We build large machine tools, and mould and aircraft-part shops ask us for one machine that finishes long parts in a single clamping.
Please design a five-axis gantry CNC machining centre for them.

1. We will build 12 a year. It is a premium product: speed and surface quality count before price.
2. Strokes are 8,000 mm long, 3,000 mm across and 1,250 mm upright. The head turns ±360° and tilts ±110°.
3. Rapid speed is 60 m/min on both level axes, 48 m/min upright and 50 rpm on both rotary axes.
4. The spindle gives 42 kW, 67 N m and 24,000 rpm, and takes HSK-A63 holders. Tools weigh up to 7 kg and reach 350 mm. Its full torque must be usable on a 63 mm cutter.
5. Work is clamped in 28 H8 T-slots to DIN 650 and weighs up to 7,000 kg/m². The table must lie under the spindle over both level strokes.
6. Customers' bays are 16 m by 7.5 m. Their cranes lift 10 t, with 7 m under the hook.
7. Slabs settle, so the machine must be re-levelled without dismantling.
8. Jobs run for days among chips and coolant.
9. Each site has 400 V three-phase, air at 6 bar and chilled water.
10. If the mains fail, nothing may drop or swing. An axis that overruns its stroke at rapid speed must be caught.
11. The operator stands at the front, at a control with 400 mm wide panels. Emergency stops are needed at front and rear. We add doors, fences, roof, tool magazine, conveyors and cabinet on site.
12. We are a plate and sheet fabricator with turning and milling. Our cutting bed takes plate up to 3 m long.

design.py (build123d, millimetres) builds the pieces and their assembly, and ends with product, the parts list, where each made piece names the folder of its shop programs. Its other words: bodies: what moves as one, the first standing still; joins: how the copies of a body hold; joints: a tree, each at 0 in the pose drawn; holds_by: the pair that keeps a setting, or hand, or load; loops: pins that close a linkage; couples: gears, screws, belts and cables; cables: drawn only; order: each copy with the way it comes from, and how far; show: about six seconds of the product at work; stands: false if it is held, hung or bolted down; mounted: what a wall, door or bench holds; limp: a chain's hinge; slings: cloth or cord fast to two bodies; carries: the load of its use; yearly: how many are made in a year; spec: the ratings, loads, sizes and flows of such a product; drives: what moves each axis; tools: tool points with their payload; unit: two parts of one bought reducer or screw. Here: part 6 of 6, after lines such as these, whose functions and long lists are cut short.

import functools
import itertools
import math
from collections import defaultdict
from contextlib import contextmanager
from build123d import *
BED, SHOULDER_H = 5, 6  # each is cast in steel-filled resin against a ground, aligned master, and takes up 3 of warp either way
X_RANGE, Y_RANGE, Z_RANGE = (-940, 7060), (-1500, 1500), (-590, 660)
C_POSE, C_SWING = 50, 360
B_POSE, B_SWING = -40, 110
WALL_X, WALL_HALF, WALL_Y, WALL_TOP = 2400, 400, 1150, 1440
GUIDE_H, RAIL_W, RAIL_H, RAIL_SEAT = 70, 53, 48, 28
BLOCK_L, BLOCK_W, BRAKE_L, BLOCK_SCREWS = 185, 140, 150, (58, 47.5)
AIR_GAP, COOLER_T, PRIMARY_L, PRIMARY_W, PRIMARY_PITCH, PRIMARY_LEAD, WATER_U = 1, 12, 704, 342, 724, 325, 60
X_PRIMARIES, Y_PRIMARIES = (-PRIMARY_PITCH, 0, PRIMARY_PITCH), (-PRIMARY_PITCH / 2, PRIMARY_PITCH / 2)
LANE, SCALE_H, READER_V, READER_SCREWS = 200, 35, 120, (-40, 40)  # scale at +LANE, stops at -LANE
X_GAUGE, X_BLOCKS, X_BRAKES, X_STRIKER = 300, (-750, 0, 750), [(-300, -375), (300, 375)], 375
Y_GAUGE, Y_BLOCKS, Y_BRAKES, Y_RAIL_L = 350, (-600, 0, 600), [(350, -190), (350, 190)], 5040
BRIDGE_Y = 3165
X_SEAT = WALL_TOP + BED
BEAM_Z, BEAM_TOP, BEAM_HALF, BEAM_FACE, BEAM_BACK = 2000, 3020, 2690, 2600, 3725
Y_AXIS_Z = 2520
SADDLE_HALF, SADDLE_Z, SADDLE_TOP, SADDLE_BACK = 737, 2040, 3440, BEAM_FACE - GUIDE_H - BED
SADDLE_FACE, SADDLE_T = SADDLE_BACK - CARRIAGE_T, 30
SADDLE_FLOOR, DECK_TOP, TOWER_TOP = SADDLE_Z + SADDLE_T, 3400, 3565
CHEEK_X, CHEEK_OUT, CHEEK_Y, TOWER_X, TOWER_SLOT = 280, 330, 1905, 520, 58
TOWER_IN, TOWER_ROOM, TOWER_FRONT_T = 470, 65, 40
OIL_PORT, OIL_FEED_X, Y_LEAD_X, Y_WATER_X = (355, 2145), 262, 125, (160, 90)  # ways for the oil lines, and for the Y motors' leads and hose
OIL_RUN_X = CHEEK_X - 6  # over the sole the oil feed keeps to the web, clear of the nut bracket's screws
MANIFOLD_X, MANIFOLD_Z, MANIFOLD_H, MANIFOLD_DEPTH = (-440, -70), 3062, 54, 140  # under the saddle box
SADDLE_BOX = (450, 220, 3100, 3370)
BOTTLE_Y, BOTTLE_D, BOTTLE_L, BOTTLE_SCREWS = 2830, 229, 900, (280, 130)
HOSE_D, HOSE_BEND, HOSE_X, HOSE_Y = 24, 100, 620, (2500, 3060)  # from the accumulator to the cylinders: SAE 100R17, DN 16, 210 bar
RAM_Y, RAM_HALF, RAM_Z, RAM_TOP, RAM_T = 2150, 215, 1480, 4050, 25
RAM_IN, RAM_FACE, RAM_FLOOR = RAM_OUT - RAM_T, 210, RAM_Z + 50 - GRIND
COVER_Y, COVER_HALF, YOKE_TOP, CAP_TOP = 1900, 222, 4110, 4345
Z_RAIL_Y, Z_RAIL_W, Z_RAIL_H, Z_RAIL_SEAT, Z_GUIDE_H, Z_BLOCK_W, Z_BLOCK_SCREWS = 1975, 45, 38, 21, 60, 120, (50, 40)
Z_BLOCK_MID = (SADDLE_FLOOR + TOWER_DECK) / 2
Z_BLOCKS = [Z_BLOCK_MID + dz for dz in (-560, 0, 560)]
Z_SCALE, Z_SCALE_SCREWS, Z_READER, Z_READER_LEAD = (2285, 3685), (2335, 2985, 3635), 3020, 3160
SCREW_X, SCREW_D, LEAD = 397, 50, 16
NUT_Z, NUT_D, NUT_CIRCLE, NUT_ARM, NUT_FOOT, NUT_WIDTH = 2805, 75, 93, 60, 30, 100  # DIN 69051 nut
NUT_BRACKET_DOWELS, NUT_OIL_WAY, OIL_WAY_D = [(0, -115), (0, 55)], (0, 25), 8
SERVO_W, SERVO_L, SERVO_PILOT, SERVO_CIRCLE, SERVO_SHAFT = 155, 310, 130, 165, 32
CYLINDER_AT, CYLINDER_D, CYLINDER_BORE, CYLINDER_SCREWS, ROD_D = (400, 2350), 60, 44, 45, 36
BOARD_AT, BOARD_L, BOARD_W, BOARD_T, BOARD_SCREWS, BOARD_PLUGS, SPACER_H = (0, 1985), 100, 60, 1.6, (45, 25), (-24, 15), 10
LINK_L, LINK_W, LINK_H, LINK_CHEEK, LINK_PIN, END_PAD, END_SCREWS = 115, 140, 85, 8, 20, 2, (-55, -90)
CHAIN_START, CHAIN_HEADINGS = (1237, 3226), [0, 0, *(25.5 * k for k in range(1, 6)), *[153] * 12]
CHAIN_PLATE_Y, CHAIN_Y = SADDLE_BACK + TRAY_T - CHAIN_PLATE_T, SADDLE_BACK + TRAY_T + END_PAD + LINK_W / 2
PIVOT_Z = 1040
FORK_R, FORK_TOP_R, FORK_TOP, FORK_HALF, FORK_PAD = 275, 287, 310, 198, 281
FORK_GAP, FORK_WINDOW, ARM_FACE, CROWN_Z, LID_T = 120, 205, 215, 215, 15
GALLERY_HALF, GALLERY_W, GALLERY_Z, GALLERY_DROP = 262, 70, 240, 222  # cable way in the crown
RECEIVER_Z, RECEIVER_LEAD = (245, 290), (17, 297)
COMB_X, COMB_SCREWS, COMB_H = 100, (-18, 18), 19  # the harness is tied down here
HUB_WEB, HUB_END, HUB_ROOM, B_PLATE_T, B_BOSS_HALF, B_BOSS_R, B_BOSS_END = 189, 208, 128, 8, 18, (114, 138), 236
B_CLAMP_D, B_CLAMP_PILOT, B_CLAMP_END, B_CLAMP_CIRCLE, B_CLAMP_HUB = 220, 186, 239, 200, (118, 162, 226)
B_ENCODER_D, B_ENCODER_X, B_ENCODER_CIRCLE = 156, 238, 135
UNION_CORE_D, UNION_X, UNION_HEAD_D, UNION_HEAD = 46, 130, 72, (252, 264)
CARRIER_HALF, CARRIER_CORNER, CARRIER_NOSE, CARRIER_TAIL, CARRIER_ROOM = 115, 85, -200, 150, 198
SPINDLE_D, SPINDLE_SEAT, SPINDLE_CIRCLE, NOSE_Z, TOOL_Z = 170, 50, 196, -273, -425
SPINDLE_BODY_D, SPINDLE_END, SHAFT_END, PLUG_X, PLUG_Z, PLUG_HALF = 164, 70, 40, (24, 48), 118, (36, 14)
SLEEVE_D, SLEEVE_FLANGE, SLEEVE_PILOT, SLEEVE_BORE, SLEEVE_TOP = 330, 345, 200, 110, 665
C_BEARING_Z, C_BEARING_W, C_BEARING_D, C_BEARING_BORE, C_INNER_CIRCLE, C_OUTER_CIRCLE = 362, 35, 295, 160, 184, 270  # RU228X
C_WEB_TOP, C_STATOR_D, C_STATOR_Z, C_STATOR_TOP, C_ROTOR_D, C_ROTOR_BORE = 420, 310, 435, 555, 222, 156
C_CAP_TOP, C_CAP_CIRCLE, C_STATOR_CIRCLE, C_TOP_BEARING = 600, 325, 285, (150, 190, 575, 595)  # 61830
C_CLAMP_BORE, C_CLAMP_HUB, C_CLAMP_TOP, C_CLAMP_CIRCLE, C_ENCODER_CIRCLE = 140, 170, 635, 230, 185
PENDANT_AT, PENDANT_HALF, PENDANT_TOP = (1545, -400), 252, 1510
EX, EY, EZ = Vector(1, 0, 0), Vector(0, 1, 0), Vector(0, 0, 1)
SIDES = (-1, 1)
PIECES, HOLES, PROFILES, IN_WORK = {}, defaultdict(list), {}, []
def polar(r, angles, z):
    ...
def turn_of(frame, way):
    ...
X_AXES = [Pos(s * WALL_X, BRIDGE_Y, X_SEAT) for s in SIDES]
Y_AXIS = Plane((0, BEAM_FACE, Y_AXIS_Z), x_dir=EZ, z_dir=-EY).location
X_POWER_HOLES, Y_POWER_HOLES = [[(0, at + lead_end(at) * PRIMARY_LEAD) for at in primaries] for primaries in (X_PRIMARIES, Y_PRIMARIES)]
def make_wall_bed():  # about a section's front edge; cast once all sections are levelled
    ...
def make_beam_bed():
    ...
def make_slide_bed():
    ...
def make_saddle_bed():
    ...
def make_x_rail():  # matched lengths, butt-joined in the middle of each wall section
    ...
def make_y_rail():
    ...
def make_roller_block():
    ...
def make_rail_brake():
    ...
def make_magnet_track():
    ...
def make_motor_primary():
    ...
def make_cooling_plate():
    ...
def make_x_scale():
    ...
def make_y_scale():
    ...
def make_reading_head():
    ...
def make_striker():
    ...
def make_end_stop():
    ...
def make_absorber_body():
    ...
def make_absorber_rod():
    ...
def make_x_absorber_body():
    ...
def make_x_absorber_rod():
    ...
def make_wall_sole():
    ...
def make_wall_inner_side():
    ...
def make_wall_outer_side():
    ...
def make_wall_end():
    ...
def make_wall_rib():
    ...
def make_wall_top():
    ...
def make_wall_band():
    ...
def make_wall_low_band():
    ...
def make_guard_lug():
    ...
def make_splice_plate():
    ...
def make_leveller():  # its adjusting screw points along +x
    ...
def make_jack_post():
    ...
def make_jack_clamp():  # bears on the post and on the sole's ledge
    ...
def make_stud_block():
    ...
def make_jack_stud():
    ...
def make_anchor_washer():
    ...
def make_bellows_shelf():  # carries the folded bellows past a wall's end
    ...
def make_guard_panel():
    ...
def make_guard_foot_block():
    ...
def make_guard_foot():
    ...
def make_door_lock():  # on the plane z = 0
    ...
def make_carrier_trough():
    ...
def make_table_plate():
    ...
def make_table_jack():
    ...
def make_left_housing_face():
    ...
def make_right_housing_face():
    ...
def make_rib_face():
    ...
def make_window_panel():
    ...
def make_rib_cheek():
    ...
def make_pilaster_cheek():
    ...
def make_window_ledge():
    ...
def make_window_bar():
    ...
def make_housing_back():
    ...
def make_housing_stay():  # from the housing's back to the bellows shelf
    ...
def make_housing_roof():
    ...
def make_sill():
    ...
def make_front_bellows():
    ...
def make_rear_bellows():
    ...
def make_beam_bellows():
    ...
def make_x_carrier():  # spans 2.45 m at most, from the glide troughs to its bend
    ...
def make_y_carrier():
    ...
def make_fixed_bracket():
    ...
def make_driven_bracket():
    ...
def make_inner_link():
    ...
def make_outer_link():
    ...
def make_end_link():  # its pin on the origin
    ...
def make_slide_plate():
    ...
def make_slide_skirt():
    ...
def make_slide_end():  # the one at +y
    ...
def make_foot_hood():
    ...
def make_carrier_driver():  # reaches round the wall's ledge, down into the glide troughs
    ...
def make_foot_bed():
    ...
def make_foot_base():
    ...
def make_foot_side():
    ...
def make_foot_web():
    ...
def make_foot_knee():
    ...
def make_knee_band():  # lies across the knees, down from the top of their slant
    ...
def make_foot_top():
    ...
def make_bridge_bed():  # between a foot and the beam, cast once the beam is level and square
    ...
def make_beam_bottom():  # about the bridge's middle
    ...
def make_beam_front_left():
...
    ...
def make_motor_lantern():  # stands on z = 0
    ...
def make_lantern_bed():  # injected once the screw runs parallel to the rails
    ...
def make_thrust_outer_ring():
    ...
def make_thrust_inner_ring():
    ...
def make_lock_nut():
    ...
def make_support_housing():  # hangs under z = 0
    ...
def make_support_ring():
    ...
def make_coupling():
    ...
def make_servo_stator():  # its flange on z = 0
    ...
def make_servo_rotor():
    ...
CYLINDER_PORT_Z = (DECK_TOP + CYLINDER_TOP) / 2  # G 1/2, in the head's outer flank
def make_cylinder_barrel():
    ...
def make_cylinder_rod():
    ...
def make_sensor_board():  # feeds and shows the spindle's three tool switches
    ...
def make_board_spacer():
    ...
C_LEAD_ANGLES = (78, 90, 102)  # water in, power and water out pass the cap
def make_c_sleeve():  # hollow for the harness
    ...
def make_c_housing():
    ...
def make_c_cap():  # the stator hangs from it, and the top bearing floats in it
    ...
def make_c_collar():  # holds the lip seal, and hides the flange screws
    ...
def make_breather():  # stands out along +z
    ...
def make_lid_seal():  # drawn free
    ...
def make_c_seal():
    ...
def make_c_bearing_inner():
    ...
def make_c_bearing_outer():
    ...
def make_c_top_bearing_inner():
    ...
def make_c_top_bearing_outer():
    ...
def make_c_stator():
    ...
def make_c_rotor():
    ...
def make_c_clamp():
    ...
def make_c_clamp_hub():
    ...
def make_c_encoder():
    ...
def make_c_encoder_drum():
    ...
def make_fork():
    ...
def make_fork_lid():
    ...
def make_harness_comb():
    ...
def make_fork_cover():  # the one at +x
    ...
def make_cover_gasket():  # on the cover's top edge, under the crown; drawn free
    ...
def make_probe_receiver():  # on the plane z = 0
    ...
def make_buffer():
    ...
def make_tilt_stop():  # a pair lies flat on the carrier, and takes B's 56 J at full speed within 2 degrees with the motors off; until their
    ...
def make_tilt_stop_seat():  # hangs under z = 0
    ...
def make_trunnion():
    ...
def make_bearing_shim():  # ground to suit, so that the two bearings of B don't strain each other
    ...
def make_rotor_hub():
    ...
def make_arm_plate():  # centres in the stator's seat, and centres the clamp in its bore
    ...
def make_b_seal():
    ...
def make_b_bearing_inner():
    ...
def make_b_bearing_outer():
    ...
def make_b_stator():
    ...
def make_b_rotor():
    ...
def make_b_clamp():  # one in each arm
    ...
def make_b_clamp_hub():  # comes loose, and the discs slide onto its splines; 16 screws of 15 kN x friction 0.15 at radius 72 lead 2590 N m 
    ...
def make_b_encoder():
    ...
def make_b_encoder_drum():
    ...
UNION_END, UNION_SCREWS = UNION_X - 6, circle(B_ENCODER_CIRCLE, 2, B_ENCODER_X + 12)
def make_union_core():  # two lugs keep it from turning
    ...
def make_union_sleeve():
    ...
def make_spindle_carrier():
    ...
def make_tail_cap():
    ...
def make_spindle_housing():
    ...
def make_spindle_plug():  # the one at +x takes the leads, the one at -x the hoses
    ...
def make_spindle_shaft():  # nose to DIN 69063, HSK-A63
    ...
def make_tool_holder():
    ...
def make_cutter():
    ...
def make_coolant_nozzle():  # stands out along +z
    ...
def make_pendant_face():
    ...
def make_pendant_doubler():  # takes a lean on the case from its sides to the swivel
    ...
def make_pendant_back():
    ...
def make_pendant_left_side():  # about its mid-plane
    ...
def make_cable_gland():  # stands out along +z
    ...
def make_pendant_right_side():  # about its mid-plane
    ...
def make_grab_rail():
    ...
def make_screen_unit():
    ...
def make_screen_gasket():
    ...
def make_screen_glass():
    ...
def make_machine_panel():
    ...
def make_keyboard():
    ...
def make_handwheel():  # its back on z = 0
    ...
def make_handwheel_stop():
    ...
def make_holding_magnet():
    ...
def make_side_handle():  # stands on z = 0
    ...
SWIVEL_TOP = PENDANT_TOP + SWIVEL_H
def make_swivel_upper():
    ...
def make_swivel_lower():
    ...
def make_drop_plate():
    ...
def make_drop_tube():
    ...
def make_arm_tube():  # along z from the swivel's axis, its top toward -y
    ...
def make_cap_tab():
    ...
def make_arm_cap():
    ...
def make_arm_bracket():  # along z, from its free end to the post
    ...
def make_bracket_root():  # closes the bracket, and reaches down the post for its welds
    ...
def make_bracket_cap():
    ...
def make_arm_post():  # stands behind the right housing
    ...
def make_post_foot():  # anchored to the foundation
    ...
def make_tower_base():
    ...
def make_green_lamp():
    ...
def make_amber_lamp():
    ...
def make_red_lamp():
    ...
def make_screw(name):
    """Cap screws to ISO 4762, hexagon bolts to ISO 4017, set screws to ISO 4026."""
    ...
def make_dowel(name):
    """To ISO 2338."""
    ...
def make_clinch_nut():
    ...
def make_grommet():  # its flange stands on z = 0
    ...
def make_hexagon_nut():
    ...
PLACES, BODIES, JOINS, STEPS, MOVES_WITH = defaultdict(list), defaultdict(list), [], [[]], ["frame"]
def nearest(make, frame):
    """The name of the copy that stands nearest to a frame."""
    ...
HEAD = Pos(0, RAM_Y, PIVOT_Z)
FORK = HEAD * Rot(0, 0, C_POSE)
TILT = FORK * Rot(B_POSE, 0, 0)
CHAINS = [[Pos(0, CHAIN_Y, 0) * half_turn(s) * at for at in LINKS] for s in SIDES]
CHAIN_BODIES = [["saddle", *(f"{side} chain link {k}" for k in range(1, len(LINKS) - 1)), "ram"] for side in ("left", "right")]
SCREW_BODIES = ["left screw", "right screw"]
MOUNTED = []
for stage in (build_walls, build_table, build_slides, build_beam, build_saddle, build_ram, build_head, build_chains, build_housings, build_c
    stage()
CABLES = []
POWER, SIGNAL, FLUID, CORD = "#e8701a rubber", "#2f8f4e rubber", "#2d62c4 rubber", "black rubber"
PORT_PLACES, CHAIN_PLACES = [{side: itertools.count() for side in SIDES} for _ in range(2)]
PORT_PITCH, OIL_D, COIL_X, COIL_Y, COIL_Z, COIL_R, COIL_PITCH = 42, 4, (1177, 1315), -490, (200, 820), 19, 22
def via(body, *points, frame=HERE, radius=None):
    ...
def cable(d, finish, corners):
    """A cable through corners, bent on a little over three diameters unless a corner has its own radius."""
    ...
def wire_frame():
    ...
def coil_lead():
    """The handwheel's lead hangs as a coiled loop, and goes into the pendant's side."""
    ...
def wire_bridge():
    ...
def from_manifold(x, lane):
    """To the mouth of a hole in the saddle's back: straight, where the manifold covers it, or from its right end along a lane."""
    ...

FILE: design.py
def wire_saddle():
    gap, side, before, cooler = SADDLE_BACK + 22, SADDLE_BOX[0], SADDLE_FACE - 45, SADDLE_BACK + BED
    outlet, brake_x, brake_z = Y_POWER_HOLES[1][1], Y_BRAKES[1][1], Y_AXIS_Z + Y_GAUGE + BLOCK_W / 2
    for s in SIDES:
        cable(16, POWER, via("saddle", *[(s * x, y, z) for x, y, z in ((Y_LEAD_X, SADDLE_BACK, Z_READER_LEAD), (Y_LEAD_X, before, Z_READER_LEAD), (Y_LEAD_X, before, Y_AXIS_Z + 180),
                                                                     (outlet, before, Y_AXIS_Z), (outlet, cooler + COOLER_T, Y_AXIS_Z))]))
        for x, t, lane in zip(Y_WATER_X, SIDES, (65, 45)):
            z = Y_AXIS_Z + t * WATER_U
            cable(12, FLUID, via("saddle", *from_manifold(s * x, lane), (s * x, before, MANIFOLD_Z), (s * x, before, z + 150), (s * outlet, before, z), (s * outlet, cooler, z)))
        start = [(-brake_x, gap, MANIFOLD_Z - MANIFOLD_H / 2)] if s < 0 else [(x, gap, MANIFOLD_Z - 18) for x in (MANIFOLD_X[1], brake_x)]
        cable(8, FLUID, via("saddle", *start, (s * brake_x, gap, brake_z)))
        for d, finish, dx, dz, top in ((16, POWER, 0, 0, SERVO_Z + 160), (8, SIGNAL, 20, 30, SERVO_Z + 270)):  # the power lead has the brake's pair in it
            x, y = s * SHELF_PORT[0], SHELF_PORT[1] - dx
            cable(d, finish, via("saddle", (s * side, y, 3320), (x, y, 3320), (x, y, 3500 + dz), (s * (466 + dx), 2283, 3500 + dz), (s * (466 + dx), 2283, top), (s * 430, RAM_Y + SERVO_W / 2, top)))
        y, z = BOTTLE_Y - 14 * s, CHAIN_SHELF_TOP + BOTTLE_D / 2 + 10
        around = [] if s > 0 else [(HOSE_X, HOSE_Y[1], z), (-HOSE_X, HOSE_Y[1], z)]
        inlet = [(s * x, CYLINDER_AT[1], CYLINDER_PORT_Z) for x in (HOSE_X, CYLINDER_AT[0] + 60)]
        cable(HOSE_D, CORD, via("saddle", (BOTTLE_L / 2, y, z), (HOSE_X, y, z), *around, (s * HOSE_X, HOSE_Y[0], z), *inlet, radius=HOSE_BEND))
        x, run, inside, low = s * OIL_FEED_X, s * OIL_RUN_X, TOWER_FRONT + TOWER_FRONT_T + 6, SADDLE_FLOOR + 20
        ports = [[(s * (OIL_PORT[0] + dx), y, OIL_PORT[1] + dz) for y in (CHEEK_Y, inside)] for dx, dz in ((0, -6), (-6, 0), (0, 6), (6, 0))]
        cable(OIL_D, CORD, via("saddle", *from_manifold(x, 85), (x, SADDLE_FACE - 30, MANIFOLD_Z), (run, SADDLE_FACE - 30, low), (run, inside, low), (s * OIL_PORT[0], inside, low), *ports[0][::-1]))
        for port, z in zip(ports[1:], Z_BLOCKS):
            x = s * (RAM_HALF + Z_GUIDE_H - 15)
            cable(OIL_D, CORD, via("saddle", *port, (port[1][0], inside, z), (x, inside, z), (x, Z_RAIL_Y + Z_BLOCK_W / 2, z)))
    cable(8, SIGNAL, via("saddle", (300, gap - 4, SADDLE_BOX[2]), (300, gap - 4, Y_AXIS_Z + LANE), (55 - READER_V, gap - 4, Y_AXIS_Z + LANE)))
    cable(8, SIGNAL, via("saddle", (0, SADDLE_BACK, Z_READER_LEAD), (0, SADDLE_FACE - 17, Z_READER_LEAD), (0, SADDLE_FACE - 17, Z_READER + 55)))


def through_chain(finish, x, y):
    """Hoses from the manifold through the left Z chain, leads from the saddle box through the right one, in three layers, and over the ram's top to (x, y)."""
    side = -1 if finish == FLUID else 1
    place, places, bodies = next(CHAIN_PLACES[side]), CHAINS[side > 0], CHAIN_BODIES[side > 0]
    dy, dz, z = 16 * (place // 3 - 2.5), 16 * (place % 3 - 1), YOKE_TOP + 94 + 6 * place
    rise = MANIFOLD_X[0] - 80 + dz
    start = [(SADDLE_BOX[0], CHAIN_START[1])] if side > 0 else [(MANIFOLD_X[0], MANIFOLD_Z), (rise, MANIFOLD_Z), (rise, CHAIN_START[1])]
    pins = [corner for at, body in zip(places[1:], bodies[1:]) for corner in via(body, (0, side * dy, -dz if body == "ram" else dz), frame=at, radius=2 * LINK_L)]
    return (via("saddle", *[(u, CHAIN_Y + dy, w + dz) for u, w in start]) + pins + via("ram", (-190 - dy / 2, side * dy, -dz), frame=places[-1])
            + via("ram", (side * (110 - dy), 2400, z + 30), (x, 2290, z), (x, y, z)))


def down_the_ram(side, y, row):
    """Hangs free over two metres, where it twists with C, and goes through the sleeve and the fork's crown into an arm."""
    x, z, drop = row
    return via("ram", (side * x, RAM_Y + y, RAM_TOP - 200)) + via("fork", (side * x, y, SLEEVE_TOP + 150), (side * x, y, z), (side * drop, y, z), frame=FORK)


def wire_head():
    upper, lower = (30, 284, 248), (12, 266, 229)  # the two rows: x in the sleeve, z in the crown, x in the arm

    def to_plug(side, y):
        """Out of the trunnion, and up between spindle and carrier to a plug under the tail cap."""
        x = sum(math.sqrt(d ** 2 / 4 - y ** 2) for d in (SPINDLE_BODY_D, CARRIER_ROOM)) / 2
        return via("tilt", (side * x, y, -10), (side * x, y, PLUG_Z), (side * PLUG_X[1], y, PLUG_Z), frame=TILT)

    def to_spindle(side, y):
        """Single torsion leads, laid untwisted at B = 0. They lie loose for 750 from comb to plug, so that B's swing twists them by 150 degrees a metre."""
        bow = [(upper[2], y, CROWN_Z - 10), (upper[2] + 4, y + 35, 135), (260, y, 55), (260, y, -4)]
        return down_the_ram(side, y, upper) + via("fork", *bow, frame=FORK) + to_plug(side, y)

    def to_stator(side, y):
        return down_the_ram(side, y, lower) + via("fork", (side * lower[2], y, B_BOSS_R[1]), frame=FORK)

    def to_rim(x, d, row=lower):
        return lambda side, y: down_the_ram(side, y, row) + via("fork", *[(side * at, y, z) for at, z in ((row[2], CROWN_Z - 10), (x, 150), (x, math.sqrt(d ** 2 / 4 - y ** 2)))], frame=FORK)

    def to_comb(side, y):
        return down_the_ram(side, y, (lower[0], GALLERY_Z + COMB_H / 2, COMB_X - 8))

    arm = [(9, POWER, 0, to_stator), (8, FLUID, -11, to_stator), (8, FLUID, 11, to_stator), (8, FLUID, -26, to_rim(B_CLAMP_END - 4, B_CLAMP_D))]
    hoses = [(8, -22), (10, -11), (10, 0), (6, 10), (8, 19)]  # oil to release the tool; water in and out; oil and air for the bearings; coolant for the nozzles
    lines = {1: [*((12, POWER, y, to_spindle) for y in (-13, 0, 13)), (10, SIGNAL, 25, to_spindle), *arm, (8, SIGNAL, 26, to_rim(B_ENCODER_X + 7, B_ENCODER_D))],
             -1: [*((d, FLUID, y, to_rim(sum(UNION_HEAD) / 2, UNION_HEAD_D, upper)) for d, y in hoses), *arm, (6, FLUID, 23, to_comb)]}  # the last blows purge air into the fork
    for side in SIDES:
        for d, finish, y, way in lines[side]:
            down = way(side, y)
            cable(d, finish, through_chain(finish, down[0][1].X, RAM_Y + y) + down)
    for d, y in hoses:
        cable(d, FLUID, via("tilt", (-UNION_END, y, -10), frame=TILT) + to_plug(-1, y))
    stator = polar(C_STATOR_CIRCLE / 2, C_LEAD_ANGLES, C_STATOR_TOP)
    cartridge = [(8, SIGNAL, (92, 0, C_CLAMP_TOP + 26)), (8, FLUID, stator[0]), (14, POWER, stator[1]), (8, FLUID, stator[2]), (8, FLUID, polar(C_CLAMP_CIRCLE / 2, [165], C_CLAMP_TOP)[0])]
    for k, (d, finish, end) in enumerate(cartridge):
        x, y = 25 * (2 - k), RAM_Y + 65
        cable(d, finish, through_chain(finish, x, y) + via("ram", (x, y, RAM_TOP - 200)) + via("ram", (*end[:2], 1500), end, frame=HEAD))
    for s in SIDES:  # oil for the ball nuts
        x, y, z, flange = s * 40, RAM_Y - 72, NUT_Z + NUT_OIL_WAY[1], SCREW_X - 55
        way = [(RAM_IN - 35, z + 200), (RAM_IN - 35, z), (flange - 65, z), (flange - 20, NUT_Z + 9), (flange, NUT_Z + 9)]
        cable(OIL_D, FLUID, through_chain(FLUID, x, y) + via("ram", (x, y, RAM_TOP - 200), *[(s * u, RAM_Y, w) for u, w in way]))
    y, z = RECEIVER_LEAD
    cable(5, SIGNAL, through_chain(SIGNAL, -50, RAM_Y + y) + via("ram", (-50, RAM_Y + y, RAM_TOP - 200)) + via("fork", (-41, y, SLEEVE_TOP + 150), (-41, y, z), (-FORK_PAD, y, z), frame=FORK))
    board_y, board_z = BOARD_AT[1] + BOARD_W / 2, YOKE_TOP + SPACER_H + 6
    cable(8, CORD, through_chain(CORD, -70, board_y + 110) + via("ram", (BOARD_PLUGS[0], board_y + 70, board_z), (BOARD_PLUGS[0], board_y, board_z)))
    cable(6, SIGNAL, via("ram", *[(BOARD_PLUGS[1], y, z) for y, z in ((board_y, board_z), (RAM_Y - 70, board_z + 20), (RAM_Y - 70, RAM_TOP))]) + to_spindle(1, -24))


for stage in (wire_frame, coil_lead, wire_bridge, wire_saddle, wire_head):
    stage()


if __name__ == "__main__":
    assembly = Compound(children=[
        *[at * make_wall_bed() for at in PLACES["Wall bed"]],  # Wall bed
        *[at * make_beam_bed() for at in PLACES["Beam bed"]],  # Beam bed
        *[at * make_slide_bed() for at in PLACES["Slide bed"]],  # Slide bed
        *[at * make_saddle_bed() for at in PLACES["Saddle bed"]],  # Saddle bed
        *[at * make_x_rail() for at in PLACES["X rail"]],  # X rail
        *[at * make_y_rail() for at in PLACES["Y rail"]],  # Y rail
        *[at * make_roller_block() for at in PLACES["Roller block"]],  # Roller block
        *[at * make_rail_brake() for at in PLACES["Rail brake"]],  # Rail brake
        *[at * make_magnet_track() for at in PLACES["Magnet track"]],  # Magnet track
        *[at * make_motor_primary() for at in PLACES["Motor primary"]],  # Motor primary
        *[at * make_cooling_plate() for at in PLACES["Cooling plate"]],  # Cooling plate
        *[at * make_x_scale() for at in PLACES["X scale"]],  # X scale
        *[at * make_y_scale() for at in PLACES["Y scale"]],  # Y scale
        *[at * make_reading_head() for at in PLACES["Reading head"]],  # Reading head
        *[at * make_striker() for at in PLACES["Striker"]],  # Striker
        *[at * make_end_stop() for at in PLACES["End stop"]],  # End stop
        *[at * make_absorber_body() for at in PLACES["Absorber body"]],  # Absorber body
        *[at * make_absorber_rod() for at in PLACES["Absorber rod"]],  # Absorber rod
        *[at * make_x_absorber_body() for at in PLACES["X absorber body"]],  # X absorber body
        *[at * make_x_absorber_rod() for at in PLACES["X absorber rod"]],  # X absorber rod
        *[at * make_wall_sole() for at in PLACES["Wall sole"]],  # Wall sole
        *[at * make_wall_inner_side() for at in PLACES["Wall inner side"]],  # Wall inner side
        *[at * make_wall_outer_side() for at in PLACES["Wall outer side"]],  # Wall outer side
        *[at * make_wall_end() for at in PLACES["Wall end"]],  # Wall end
        *[at * make_wall_rib() for at in PLACES["Wall rib"]],  # Wall rib
        *[at * make_wall_top() for at in PLACES["Wall top"]],  # Wall top
        *[at * make_wall_band() for at in PLACES["Wall band"]],  # Wall band
        *[at * make_wall_low_band() for at in PLACES["Wall low band"]],  # Wall low band
        *[at * make_guard_lug() for at in PLACES["Guard lug"]],  # Guard lug
        *[at * make_splice_plate() for at in PLACES["Splice plate"]],  # Splice plate
        *[at * make_leveller() for at in PLACES["Leveller"]],  # Leveller
        *[at * make_jack_post() for at in PLACES["Jack post"]],  # Jack post
        *[at * make_jack_clamp() for at in PLACES["Jack clamp"]],  # Jack clamp

        *[at * make_stud_block() for at in PLACES["Stud block"]],  # Stud block
        *[at * make_jack_stud() for at in PLACES["Jack stud"]],  # Jack stud
        *[at * make_anchor_washer() for at in PLACES["Anchor washer"]],  # Anchor washer
        *[at * make_bellows_shelf() for at in PLACES["Bellows shelf"]],  # Bellows shelf
        *[at * make_guard_panel() for at in PLACES["Guard panel"]],  # Guard panel
        *[at * make_guard_foot_block() for at in PLACES["Guard foot block"]],  # Guard foot block
        *[at * make_guard_foot() for at in PLACES["Guard foot"]],  # Guard foot
        *[at * make_door_lock() for at in PLACES["Door lock"]],  # Door lock
        *[at * make_carrier_trough() for at in PLACES["Carrier trough"]],  # Carrier trough
        *[at * make_table_plate() for at in PLACES["Table plate"]],  # Table plate
        *[at * make_table_jack() for at in PLACES["Table jack"]],  # Table jack
        *[at * make_left_housing_face() for at in PLACES["Left housing face"]],  # Left housing face
        *[at * make_right_housing_face() for at in PLACES["Right housing face"]],  # Right housing face
        *[at * make_rib_face() for at in PLACES["Rib face"]],  # Rib face
        *[at * make_window_panel() for at in PLACES["Window panel"]],  # Window panel
        *[at * make_rib_cheek() for at in PLACES["Rib cheek"]],  # Rib cheek
        *[at * make_pilaster_cheek() for at in PLACES["Pilaster cheek"]],  # Pilaster cheek
        *[at * make_window_ledge() for at in PLACES["Window ledge"]],  # Window ledge
        *[at * make_window_bar() for at in PLACES["Window bar"]],  # Window bar
        *[at * make_housing_back() for at in PLACES["Housing back"]],  # Housing back
        *[at * make_housing_stay() for at in PLACES["Housing stay"]],  # Housing stay
        *[at * make_housing_roof() for at in PLACES["Housing roof"]],  # Housing roof
        *[at * make_sill() for at in PLACES["Sill"]],  # Sill
        *[at * make_front_bellows() for at in PLACES["Front bellows"]],  # Front bellows
        *[at * make_rear_bellows() for at in PLACES["Rear bellows"]],  # Rear bellows
        *[at * make_beam_bellows() for at in PLACES["Beam bellows"]],  # Beam bellows
        *[at * make_x_carrier() for at in PLACES["X carrier"]],  # X carrier
        *[at * make_y_carrier() for at in PLACES["Y carrier"]],  # Y carrier
        *[at * make_fixed_bracket() for at in PLACES["Fixed bracket"]],  # Fixed bracket
        *[at * make_driven_bracket() for at in PLACES["Driven bracket"]],  # Driven bracket
        *[at * make_inner_link() for at in PLACES["Inner link"]],  # Inner link
        *[at * make_outer_link() for at in PLACES["Outer link"]],  # Outer link
        *[at * make_end_link() for at in PLACES["End link"]],  # End link
        *[at * make_slide_plate() for at in PLACES["Slide plate"]],  # Slide plate
        *[at * make_slide_skirt() for at in PLACES["Slide skirt"]],  # Slide skirt
        *[at * make_slide_end() for at in PLACES["Slide end"]],  # Slide end
        *[at * make_foot_hood() for at in PLACES["Foot hood"]],  # Foot hood
        *[at * make_carrier_driver() for at in PLACES["Carrier driver"]],  # Carrier driver
        *[at * make_foot_bed() for at in PLACES["Foot bed"]],  # Foot bed
        *[at * make_foot_base() for at in PLACES["Foot base"]],  # Foot base
        *[at * make_foot_side() for at in PLACES["Foot side"]],  # Foot side
        *[at * make_foot_web() for at in PLACES["Foot web"]],  # Foot web
        *[at * make_foot_knee() for at in PLACES["Foot knee"]],  # Foot knee
        *[at * make_knee_band() for at in PLACES["Knee band"]],  # Knee band
        *[at * make_foot_top() for at in PLACES["Foot top"]],  # Foot top
        *[at * make_bridge_bed() for at in PLACES["Bridge bed"]],  # Bridge bed
        *[at * make_beam_bottom() for at in PLACES["Beam bottom"]],  # Beam bottom
        *[at * make_beam_front_left() for at in PLACES["Beam front left"]],  # Beam front left
        *[at * make_beam_front_right() for at in PLACES["Beam front right"]],  # Beam front right
        *[at * make_beam_back() for at in PLACES["Beam back"]],  # Beam back
        *[at * make_beam_top() for at in PLACES["Beam top"]],  # Beam top
        *[at * make_beam_rib() for at in PLACES["Beam rib"]],  # Beam rib
        *[at * make_beam_end() for at in PLACES["Beam end"]],  # Beam end
        *[at * make_beam_end_cover() for at in PLACES["Beam end cover"]],  # Beam end cover
        *[at * make_work_lamp() for at in PLACES["Work lamp"]],  # Work lamp
        *[at * make_connector_box() for at in PLACES["Connector box"]],  # Connector box
        *[at * make_wall_manifold() for at in PLACES["Wall manifold"]],  # Wall manifold
        *[at * make_bridge_box() for at in PLACES["Bridge box"]],  # Bridge box
        *[at * make_bridge_manifold() for at in PLACES["Bridge manifold"]],  # Bridge manifold
        *[at * make_saddle_box() for at in PLACES["Saddle box"]],  # Saddle box
        *[at * make_saddle_manifold() for at in PLACES["Saddle manifold"]],  # Saddle manifold
        *[at * make_rear_stop_box() for at in PLACES["Rear stop box"]],  # Rear stop box
        *[at * make_rear_box_handle() for at in PLACES["Rear box handle"]],  # Rear box handle
        *[at * make_stop_button() for at in PLACES["Stop button"]],  # Stop button
        *[at * make_saddle_back() for at in PLACES["Saddle back"]],  # Saddle back
        *[at * make_guide_cheek() for at in PLACES["Guide cheek"]],  # Guide cheek
        *[at * make_cheek_gusset() for at in PLACES["Cheek gusset"]],  # Cheek gusset
        *[at * make_cheek_cover() for at in PLACES["Cheek cover"]],  # Cheek cover
        *[at * make_tower_front() for at in PLACES["Tower front"]],  # Tower front
        *[at * make_tower_side() for at in PLACES["Tower side"]],  # Tower side
        *[at * make_tower_rear() for at in PLACES["Tower rear"]],  # Tower rear
        *[at * make_saddle_web() for at in PLACES["Saddle web"]],  # Saddle web
        *[at * make_saddle_sole() for at in PLACES["Saddle sole"]],  # Saddle sole
        *[at * make_saddle_deck() for at in PLACES["Saddle deck"]],  # Saddle deck
        *[at * make_tower_top() for at in PLACES["Tower top"]],  # Tower top
        *[at * make_wing_cover() for at in PLACES["Wing cover"]],  # Wing cover
        *[at * make_bellows_plate() for at in PLACES["Bellows plate"]],  # Bellows plate
        *[at * make_chain_tray() for at in PLACES["Chain tray"]],  # Chain tray
        *[at * make_tray_bracket() for at in PLACES["Tray bracket"]],  # Tray bracket
        *[at * make_carrier_shelf() for at in PLACES["Carrier shelf"]],  # Carrier shelf
        *[at * make_shelf_gusset() for at in PLACES["Shelf gusset"]],  # Shelf gusset
        *[at * make_accumulator() for at in PLACES["Accumulator"]],  # Accumulator
        *[at * make_oil_distributor() for at in PLACES["Oil distributor"]],  # Oil distributor
        *[at * make_ram_side() for at in PLACES["Ram side"]],  # Ram side
        *[at * make_ram_front() for at in PLACES["Ram front"]],  # Ram front
        *[at * make_ram_back() for at in PLACES["Ram back"]],  # Ram back
        *[at * make_ram_hatch() for at in PLACES["Ram hatch"]],  # Ram hatch
        *[at * make_ram_flange() for at in PLACES["Ram flange"]],  # Ram flange
        *[at * make_ram_yoke() for at in PLACES["Ram yoke"]],  # Ram yoke
        *[at * make_harness_bar() for at in PLACES["Harness bar"]],  # Harness bar
        *[at * make_ram_cover() for at in PLACES["Ram cover"]],  # Ram cover
        *[at * make_ram_cap() for at in PLACES["Ram cap"]],  # Ram cap
        *[at * make_chain_plate() for at in PLACES["Chain plate"]],  # Chain plate
        *[at * make_z_rail_bed() for at in PLACES["Z rail bed"]],  # Z rail bed
        *[at * make_z_rail() for at in PLACES["Z rail"]],  # Z rail
        *[at * make_z_block() for at in PLACES["Z block"]],  # Z block
        *[at * make_block_bed() for at in PLACES["Block bed"]],  # Block bed
        *[at * make_scale_bed() for at in PLACES["Scale bed"]],  # Scale bed
        *[at * make_z_scale() for at in PLACES["Z scale"]],  # Z scale
        *[at * make_nut_bracket() for at in PLACES["Nut bracket"]],  # Nut bracket
        *[at * make_bracket_bed() for at in PLACES["Bracket bed"]],  # Bracket bed
        *[at * make_screw_key() for at in PLACES["Screw key"]],  # Screw key
        *[at * make_ball_screw() for at in PLACES["Ball screw"]],  # Ball screw
        *[at * make_ball_nut() for at in PLACES["Ball nut"]],  # Ball nut
        *[at * make_motor_lantern() for at in PLACES["Motor lantern"]],  # Motor lantern
        *[at * make_lantern_bed() for at in PLACES["Lantern bed"]],  # Lantern bed
        *[at * make_thrust_outer_ring() for at in PLACES["Thrust outer ring"]],  # Thrust outer ring
        *[at * make_thrust_inner_ring() for at in PLACES["Thrust inner ring"]],  # Thrust inner ring
        *[at * make_lock_nut() for at in PLACES["Lock nut"]],  # Lock nut
        *[at * make_support_housing() for at in PLACES["Support housing"]],  # Support housing
        *[at * make_support_ring() for at in PLACES["Support ring"]],  # Support ring
        *[at * make_coupling() for at in PLACES["Coupling"]],  # Coupling
        *[at * make_servo_stator() for at in PLACES["Servo stator"]],  # Servo stator
        *[at * make_servo_rotor() for at in PLACES["Servo rotor"]],  # Servo rotor
        *[at * make_cylinder_barrel() for at in PLACES["Cylinder barrel"]],  # Cylinder barrel
        *[at * make_cylinder_rod() for at in PLACES["Cylinder rod"]],  # Cylinder rod
        *[at * make_sensor_board() for at in PLACES["Sensor board"]],  # Sensor board
        *[at * make_board_spacer() for at in PLACES["Board spacer"]],  # Board spacer
        *[at * make_c_sleeve() for at in PLACES["C sleeve"]],  # C sleeve
        *[at * make_c_housing() for at in PLACES["C housing"]],  # C housing
        *[at * make_c_cap() for at in PLACES["C cap"]],  # C cap
        *[at * make_c_collar() for at in PLACES["C collar"]],  # C collar
        *[at * make_breather() for at in PLACES["Breather"]],  # Breather
        *[at * make_lid_seal() for at in PLACES["Lid seal"]],  # Lid seal
        *[at * make_c_seal() for at in PLACES["C seal"]],  # C seal
        *[at * make_c_bearing_inner() for at in PLACES["C bearing inner"]],  # C bearing inner
        *[at * make_c_bearing_outer() for at in PLACES["C bearing outer"]],  # C bearing outer
        *[at * make_c_top_bearing_inner() for at in PLACES["C top bearing inner"]],  # C top bearing inner
        *[at * make_c_top_bearing_outer() for at in PLACES["C top bearing outer"]],  # C top bearing outer
        *[at * make_c_stator() for at in PLACES["C stator"]],  # C stator
        *[at * make_c_rotor() for at in PLACES["C rotor"]],  # C rotor
        *[at * make_c_clamp() for at in PLACES["C clamp"]],  # C clamp
        *[at * make_c_clamp_hub() for at in PLACES["C clamp hub"]],  # C clamp hub
        *[at * make_c_encoder() for at in PLACES["C encoder"]],  # C encoder
        *[at * make_c_encoder_drum() for at in PLACES["C encoder drum"]],  # C encoder drum
        *[at * make_fork() for at in PLACES["Fork"]],  # Fork
        *[at * make_fork_lid() for at in PLACES["Fork lid"]],  # Fork lid
        *[at * make_harness_comb() for at in PLACES["Harness comb"]],  # Harness comb
        *[at * make_fork_cover() for at in PLACES["Fork cover"]],  # Fork cover
        *[at * make_cover_gasket() for at in PLACES["Cover gasket"]],  # Cover gasket
        *[at * make_probe_receiver() for at in PLACES["Probe receiver"]],  # Probe receiver
        *[at * make_buffer() for at in PLACES["Buffer"]],  # Buffer
        *[at * make_tilt_stop() for at in PLACES["Tilt stop"]],  # Tilt stop
        *[at * make_tilt_stop_seat() for at in PLACES["Tilt stop seat"]],  # Tilt stop seat
        *[at * make_trunnion() for at in PLACES["Trunnion"]],  # Trunnion
        *[at * make_bearing_shim() for at in PLACES["Bearing shim"]],  # Bearing shim
        *[at * make_rotor_hub() for at in PLACES["Rotor hub"]],  # Rotor hub
        *[at * make_arm_plate() for at in PLACES["Arm plate"]],  # Arm plate
        *[at * make_b_seal() for at in PLACES["B seal"]],  # B seal
        *[at * make_b_bearing_inner() for at in PLACES["B bearing inner"]],  # B bearing inner
        *[at * make_b_bearing_outer() for at in PLACES["B bearing outer"]],  # B bearing outer
        *[at * make_b_stator() for at in PLACES["B stator"]],  # B stator
        *[at * make_b_rotor() for at in PLACES["B rotor"]],  # B rotor
        *[at * make_b_clamp() for at in PLACES["B clamp"]],  # B clamp
        *[at * make_b_clamp_hub() for at in PLACES["B clamp hub"]],  # B clamp hub
        *[at * make_b_encoder() for at in PLACES["B encoder"]],  # B encoder
        *[at * make_b_encoder_drum() for at in PLACES["B encoder drum"]],  # B encoder drum
        *[at * make_union_core() for at in PLACES["Union core"]],  # Union core
        *[at * make_union_sleeve() for at in PLACES["Union sleeve"]],  # Union sleeve
        *[at * make_spindle_carrier() for at in PLACES["Spindle carrier"]],  # Spindle carrier
        *[at * make_tail_cap() for at in PLACES["Tail cap"]],  # Tail cap
        *[at * make_spindle_housing() for at in PLACES["Spindle housing"]],  # Spindle housing
        *[at * make_spindle_plug() for at in PLACES["Spindle plug"]],  # Spindle plug
        *[at * make_spindle_shaft() for at in PLACES["Spindle shaft"]],  # Spindle shaft
        *[at * make_tool_holder() for at in PLACES["Tool holder"]],  # Tool holder
        *[at * make_cutter() for at in PLACES["Cutter"]],  # Cutter
        *[at * make_coolant_nozzle() for at in PLACES["Coolant nozzle"]],  # Coolant nozzle
        *[at * make_pendant_face() for at in PLACES["Pendant face"]],  # Pendant face
        *[at * make_pendant_doubler() for at in PLACES["Pendant doubler"]],  # Pendant doubler
        *[at * make_pendant_back() for at in PLACES["Pendant back"]],  # Pendant back
        *[at * make_pendant_left_side() for at in PLACES["Pendant left side"]],  # Pendant left side
        *[at * make_cable_gland() for at in PLACES["Cable gland"]],  # Cable gland
        *[at * make_pendant_right_side() for at in PLACES["Pendant right side"]],  # Pendant right side
        *[at * make_grab_rail() for at in PLACES["Grab rail"]],  # Grab rail
        *[at * make_screen_unit() for at in PLACES["Screen unit"]],  # Screen unit
        *[at * make_screen_gasket() for at in PLACES["Screen gasket"]],  # Screen gasket
        *[at * make_screen_glass() for at in PLACES["Screen glass"]],  # Screen glass
        *[at * make_machine_panel() for at in PLACES["Machine panel"]],  # Machine panel
        *[at * make_keyboard() for at in PLACES["Keyboard"]],  # Keyboard
        *[at * make_handwheel() for at in PLACES["Handwheel"]],  # Handwheel
        *[at * make_handwheel_stop() for at in PLACES["Handwheel stop"]],  # Handwheel stop
        *[at * make_holding_magnet() for at in PLACES["Holding magnet"]],  # Holding magnet
        *[at * make_side_handle() for at in PLACES["Side handle"]],  # Side handle
        *[at * make_swivel_upper() for at in PLACES["Swivel upper"]],  # Swivel upper
        *[at * make_swivel_lower() for at in PLACES["Swivel lower"]],  # Swivel lower
        *[at * make_drop_plate() for at in PLACES["Drop plate"]],  # Drop plate
        *[at * make_drop_tube() for at in PLACES["Drop tube"]],  # Drop tube
        *[at * make_arm_tube() for at in PLACES["Arm tube"]],  # Arm tube
        *[at * make_cap_tab() for at in PLACES["Cap tab"]],  # Cap tab
        *[at * make_arm_cap() for at in PLACES["Arm cap"]],  # Arm cap
        *[at * make_arm_bracket() for at in PLACES["Arm bracket"]],  # Arm bracket
        *[at * make_bracket_root() for at in PLACES["Bracket root"]],  # Bracket root
        *[at * make_bracket_cap() for at in PLACES["Bracket cap"]],  # Bracket cap
        *[at * make_arm_post() for at in PLACES["Arm post"]],  # Arm post
        *[at * make_post_foot() for at in PLACES["Post foot"]],  # Post foot
        *[at * make_tower_base() for at in PLACES["Tower base"]],  # Tower base
        *[at * make_green_lamp() for at in PLACES["Green lamp"]],  # Green lamp
        *[at * make_amber_lamp() for at in PLACES["Amber lamp"]],  # Amber lamp
        *[at * make_red_lamp() for at in PLACES["Red lamp"]],  # Red lamp
        *[at * make_clinch_nut() for at in PLACES["Clinch nut"]],  # Clinch nut
        *[at * make_grommet() for at in PLACES["Grommet"]],  # Grommet
        *[at * make_hexagon_nut() for at in PLACES["Hexagon nut"]],  # Hexagon nut
        *[at * make_screw("Bolt M24x110") for at in PLACES["Bolt M24x110"]],  # Bolt M24x110
        *[at * make_screw("Screw M20x50") for at in PLACES["Screw M20x50"]],  # Screw M20x50
        *[at * make_screw("Bolt M20x120") for at in PLACES["Bolt M20x120"]],  # Bolt M20x120
        *[at * make_screw("Screw M12x20") for at in PLACES["Screw M12x20"]],  # Screw M12x20
        *[at * make_screw("Screw M10x25") for at in PLACES["Screw M10x25"]],  # Screw M10x25
        *[at * make_screw("Screw M6x10") for at in PLACES["Screw M6x10"]],  # Screw M6x10
        *[at * make_screw("Screw M6x25") for at in PLACES["Screw M6x25"]],  # Screw M6x25
        *[at * make_screw("Bolt M24x90") for at in PLACES["Bolt M24x90"]],  # Bolt M24x90
        *[at * make_screw("Screw M14x55") for at in PLACES["Screw M14x55"]],  # Screw M14x55
        *[at * make_screw("Screw M6x35") for at in PLACES["Screw M6x35"]],  # Screw M6x35
        *[at * make_screw("Screw M16x80") for at in PLACES["Screw M16x80"]],  # Screw M16x80
        *[at * make_screw("Screw M8x30") for at in PLACES["Screw M8x30"]],  # Screw M8x30
        *[at * make_screw("Screw M10x120") for at in PLACES["Screw M10x120"]],  # Screw M10x120
        *[at * make_screw("Screw M16x110") for at in PLACES["Screw M16x110"]],  # Screw M16x110
        *[at * make_screw("Screw M6x100") for at in PLACES["Screw M6x100"]],  # Screw M6x100
        *[at * make_screw("Screw M14x110") for at in PLACES["Screw M14x110"]],  # Screw M14x110
        *[at * make_screw("Screw M20x80") for at in PLACES["Screw M20x80"]],  # Screw M20x80
        *[at * make_dowel("Dowel 20x70") for at in PLACES["Dowel 20x70"]],  # Dowel 20x70
        *[at * make_screw("Screw M20x30") for at in PLACES["Screw M20x30"]],  # Screw M20x30
        *[at * make_screw("Screw M20x70") for at in PLACES["Screw M20x70"]],  # Screw M20x70
        *[at * make_screw("Screw M6x16") for at in PLACES["Screw M6x16"]],  # Screw M6x16
        *[at * make_screw("Screw M6x90") for at in PLACES["Screw M6x90"]],  # Screw M6x90
        *[at * make_screw("Screw M10x45") for at in PLACES["Screw M10x45"]],  # Screw M10x45
        *[at * make_screw("Screw M12x45") for at in PLACES["Screw M12x45"]],  # Screw M12x45
        *[at * make_screw("Screw M16x55") for at in PLACES["Screw M16x55"]],  # Screw M16x55
        *[at * make_dowel("Dowel 10x50") for at in PLACES["Dowel 10x50"]],  # Dowel 10x50
        *[at * make_screw("Screw M10x35") for at in PLACES["Screw M10x35"]],  # Screw M10x35
        *[at * make_screw("Screw M12x80") for at in PLACES["Screw M12x80"]],  # Screw M12x80
        *[at * make_screw("Screw M8x40") for at in PLACES["Screw M8x40"]],  # Screw M8x40
        *[at * make_screw("Screw M12x100") for at in PLACES["Screw M12x100"]],  # Screw M12x100
        *[at * make_screw("Screw M8x50") for at in PLACES["Screw M8x50"]],  # Screw M8x50
        *[at * make_screw("Set screw M8x20") for at in PLACES["Set screw M8x20"]],  # Set screw M8x20
        *[at * make_screw("Screw M6x50") for at in PLACES["Screw M6x50"]],  # Screw M6x50
        *[at * make_screw("Screw M8x60") for at in PLACES["Screw M8x60"]],  # Screw M8x60
        *[at * make_screw("Screw M5x30") for at in PLACES["Screw M5x30"]],  # Screw M5x30
        *[at * make_screw("Screw M6x14") for at in PLACES["Screw M6x14"]],  # Screw M6x14
        *[at * make_screw("Screw M6x70") for at in PLACES["Screw M6x70"]],  # Screw M6x70
        *[at * make_screw("Screw M6x65") for at in PLACES["Screw M6x65"]],  # Screw M6x65
        *[at * make_screw("Screw M5x16") for at in PLACES["Screw M5x16"]],  # Screw M5x16
        *[at * make_screw("Screw M12x130") for at in PLACES["Screw M12x130"]],  # Screw M12x130
        *[at * make_screw("Screw M8x90") for at in PLACES["Screw M8x90"]],  # Screw M8x90
        *[at * make_screw("Screw M6x20") for at in PLACES["Screw M6x20"]],  # Screw M6x20
        *[at * make_screw("Screw M4x20") for at in PLACES["Screw M4x20"]],  # Screw M4x20
        *[at * make_screw("Screw M5x14") for at in PLACES["Screw M5x14"]],  # Screw M5x14
        *[at * make_screw("Screw M4x14") for at in PLACES["Screw M4x14"]],  # Screw M4x14
        *[at * make_screw("Screw M5x25") for at in PLACES["Screw M5x25"]],  # Screw M5x25
        *[at * make_screw("Screw M8x20") for at in PLACES["Screw M8x20"]],  # Screw M8x20
        *[at * make_screw("Screw M10x30") for at in PLACES["Screw M10x30"]],  # Screw M10x30
        *[at * make_screw("Screw M6x12") for at in PLACES["Screw M6x12"]],  # Screw M6x12
        *[at * make_screw("Screw M8x25") for at in PLACES["Screw M8x25"]],  # Screw M8x25
        *[at * make_screw("Screw M3x6") for at in PLACES["Screw M3x6"]],  # Screw M3x6
        *[at * make_screw("Screw M10x20") for at in PLACES["Screw M10x20"]],  # Screw M10x20
        *[at * make_screw("Screw M8x16") for at in PLACES["Screw M8x16"]],  # Screw M8x16
        *[at * make_screw("Screw M3x10") for at in PLACES["Screw M3x10"]],  # Screw M3x10
    ])

B_AXIS, TOOL_AXIS = tuple(turn_of(FORK, EX)), tuple(turn_of(TILT, EZ))
TOOL_POINT = tuple((TILT * Pos(0, 0, TOOL_Z)).position)

product = {
    "name": "Five-axis gantry machining centre",
    "yearly": 12,
    "pieces": PIECES,
    "bodies": {"frame": BODIES["frame"], **BODIES},
    "joins": JOINS,

    "joints": [
        {"name": "X", "type": "slide", "on": "frame", "moves": "bridge", "at": (WALL_X - X_GAUGE, BRIDGE_Y, X_SEAT + RAIL_H), "axis": (0, 1, 0), "range": X_RANGE},
        {"name": "Y", "type": "slide", "on": "bridge", "moves": "saddle", "at": (0, BEAM_FACE - RAIL_H, Y_AXIS_Z - Y_GAUGE), "axis": (1, 0, 0), "range": Y_RANGE},
        {"name": "Z", "type": "slide", "on": "saddle", "moves": "ram", "at": (0, RAM_Y, Z_BLOCK_MID), "axis": (0, 0, 1), "range": Z_RANGE},  # for the bare nose; the control shortens it by the tool's length
        {"name": "C", "type": "hinge", "on": "ram", "moves": "fork", "at": (0, RAM_Y, PIVOT_Z + C_BEARING_Z), "axis": (0, 0, 1), "range": (-C_SWING - C_POSE, C_SWING - C_POSE)},
        {"name": "B", "type": "hinge", "on": "fork", "moves": "tilt", "at": (0, RAM_Y, PIVOT_Z), "axis": B_AXIS, "range": (-B_SWING - B_POSE, B_SWING - B_POSE)},
        {"name": "spindle", "type": "hinge", "on": "tilt", "moves": "spindle", "at": (0, RAM_Y, PIVOT_Z), "axis": TOOL_AXIS},
        *[{"name": body, "type": "hinge", "on": "saddle", "moves": body, "at": (s * SCREW_X, RAM_Y, THRUST_Z), "axis": (0, 0, 1)} for s, body in zip(SIDES, SCREW_BODIES)],
        {"name": "pendant swivel", "type": "hinge", "on": "frame", "moves": "pendant", "at": (*PENDANT_AT, SWIVEL_TOP), "axis": (0, 0, 1), "range": (-90, 90), "holds_by": ["Swivel upper-1", "Swivel lower-1"]},
        *[{"name": body, "type": "hinge", "on": before, "moves": body, "at": tuple(at.position), "axis": (0, 1, 0), "range": (-30, 30), "limp": True}
          for places, bodies in zip(CHAINS, CHAIN_BODIES) for before, body, at in zip(bodies, bodies[1:-1], places[1:])],
    ],
    "loops": [{"between": bodies[-2:], "at": tuple(places[-1].position), "axis": (0, 1, 0)} for places, bodies in zip(CHAINS, CHAIN_BODIES)],
    "couples": [{"follows": body, "drive": "Z", "ratio": -360 / LEAD, "between": [f"Ball screw-{k}", f"Ball nut-{k}"], "unit": True} for k, body in enumerate(SCREW_BODIES, 1)],
    "drives": [
        {"joint": "X", "by": [nearest(make, X_AXES[0]) for make in (make_magnet_track, make_motor_primary)], "rated": 48600, "peak": 124200, "speed": 1000, "brake": True},  # one pair is named for six primaries over 28 tracks
        {"joint": "Y", "by": [nearest(make, Y_AXIS * Pos(0, Y_PRIMARIES[0], 0)) for make in (make_magnet_track, make_motor_primary)], "rated": 16200, "peak": 41400, "speed": 1000, "brake": True},  # one pair is named for two primaries over six tracks
        {"joint": "Z", "by": ["Servo stator-1", "Servo rotor-1"], "rated": 19790, "peak": 56500, "speed": 800, "brake": True},  # one motor is named for two, on screws of 16 lead at 90 %
        {"joint": "C", "by": ["C stator-1", "C rotor-1"], "rated": 420, "peak": 698, "speed": 300, "brake": True},  # springs shut the clamps of C and B when power or oil fails
        {"joint": "B", "by": ["B stator-1", "B rotor-1"], "rated": 300, "peak": 500, "speed": 300, "brake": True},  # one motor is named for the two in the arms
        {"joint": "spindle", "by": ["Spindle housing-1", "Spindle shaft-1"], "rated": 67, "peak": 87, "speed": 144000},
    ],
    "tools": [{"on": "Tool holder-1", "at": TOOL_POINT, "payload_kg": 7}],
    "slings": [  # bellows fold, and the carriers' link chains roll between their brackets; none of them is ever taut, and none stops an axis
        *[[f"{name}-{k}", "frame", "bridge"] for name in ("Front bellows", "Rear bellows") for k in (1, 2)],
        *[[f"{name}-{k}", "bridge", "saddle"] for name in ("Beam bellows", "Y carrier") for k in (1, 2)],
        ["X carrier-1", "frame", "bridge"],
    ],
    # Supply, from the cabinet: leads through the connector box, and hoses apart from them through the manifolds. The cabinet holds the isolator, the fuses, a drive module for each motor, and the pumps, chiller and valves.
    #   400 V motor leads, peak: X 6 x 45 A, Y 2 x 45 A, Z 2 x 55 A, C 45 A, B 2 x 18 A, spindle 110 A. Orange.
    #   Every lead has its earth core and screen, and each box's earth bar is bonded to the steel that it is screwed to; they aren't drawn apart
    #   24 V, 20 A, fused in the cabinet: Z brakes 2 x 1 A from the drives' brake outputs, lamps 2 A, pendant 4 A, signal tower 0.3 A, sensor board 0.3 A, probe receiver 0.1 A, door locks 2 x 0.4 A. Green.
    #   5 V from each drive's encoder input: two X, one Y and one Z reading head, both servo encoders, the C and B encoders and the spindle's. Green.
    #   Air at 6 bar opens the rail brakes and purges the fork; oil at 60 bar opens the C and B clamps and frees the tool; chilled water goes to and from the spindle and each linear and torque motor. Blue.
    #   The accumulator and the balance cylinders form a closed circuit; slideway oil goes through the two distributors to the Z blocks (black), and through the left chain to the ball nuts.
    #   Three stop buttons (panel, handwheel, rear box) and the two door locks lie in series in two channels to the safety relay: it brakes the axes, drops the brakes,
    #   vents the clamps and takes the torque off. A lock lets its door go only once all axes and the spindle stand still.
    #   A safety-rated limit in the cabinet, apart from the control, reads the scales and the encoders of C and B, and takes the torque off any axis within 20 ms of leaving its stroke.
    "cables": CABLES,
    "order": STEPS[0],
    "show": [
        {"move": {"X": 1500, "Y": -1000, "Z": 300, "spindle": 720}, "seconds": 1.5},
        {"move": {"Z": -380, "B": 40, "C": -140, "spindle": 1440}, "seconds": 1},
        {"move": {"Y": 1000, "B": 100, "spindle": 2880}, "seconds": 1.5},
        {"move": {"X": 4200, "C": 130, "B": -20, "spindle": 4320}, "seconds": 1.5},
        {"move": {"X": 0, "Y": 0, "Z": 0, "C": 0, "B": 0, "spindle": 5040}, "seconds": 1.5},
    ],
    "carries": [{"on": ["Table plate-1"], "newtons": 454000}],  # 7000 kg/m2
    "stands": False,
    "mounted": MOUNTED,  # levellers, jacks, jack posts, stud blocks and sills are grouted into the foundation, and the pendant's post is anchored to it
    "spec": {"grams": 80_000_000, "volts": 400},
}
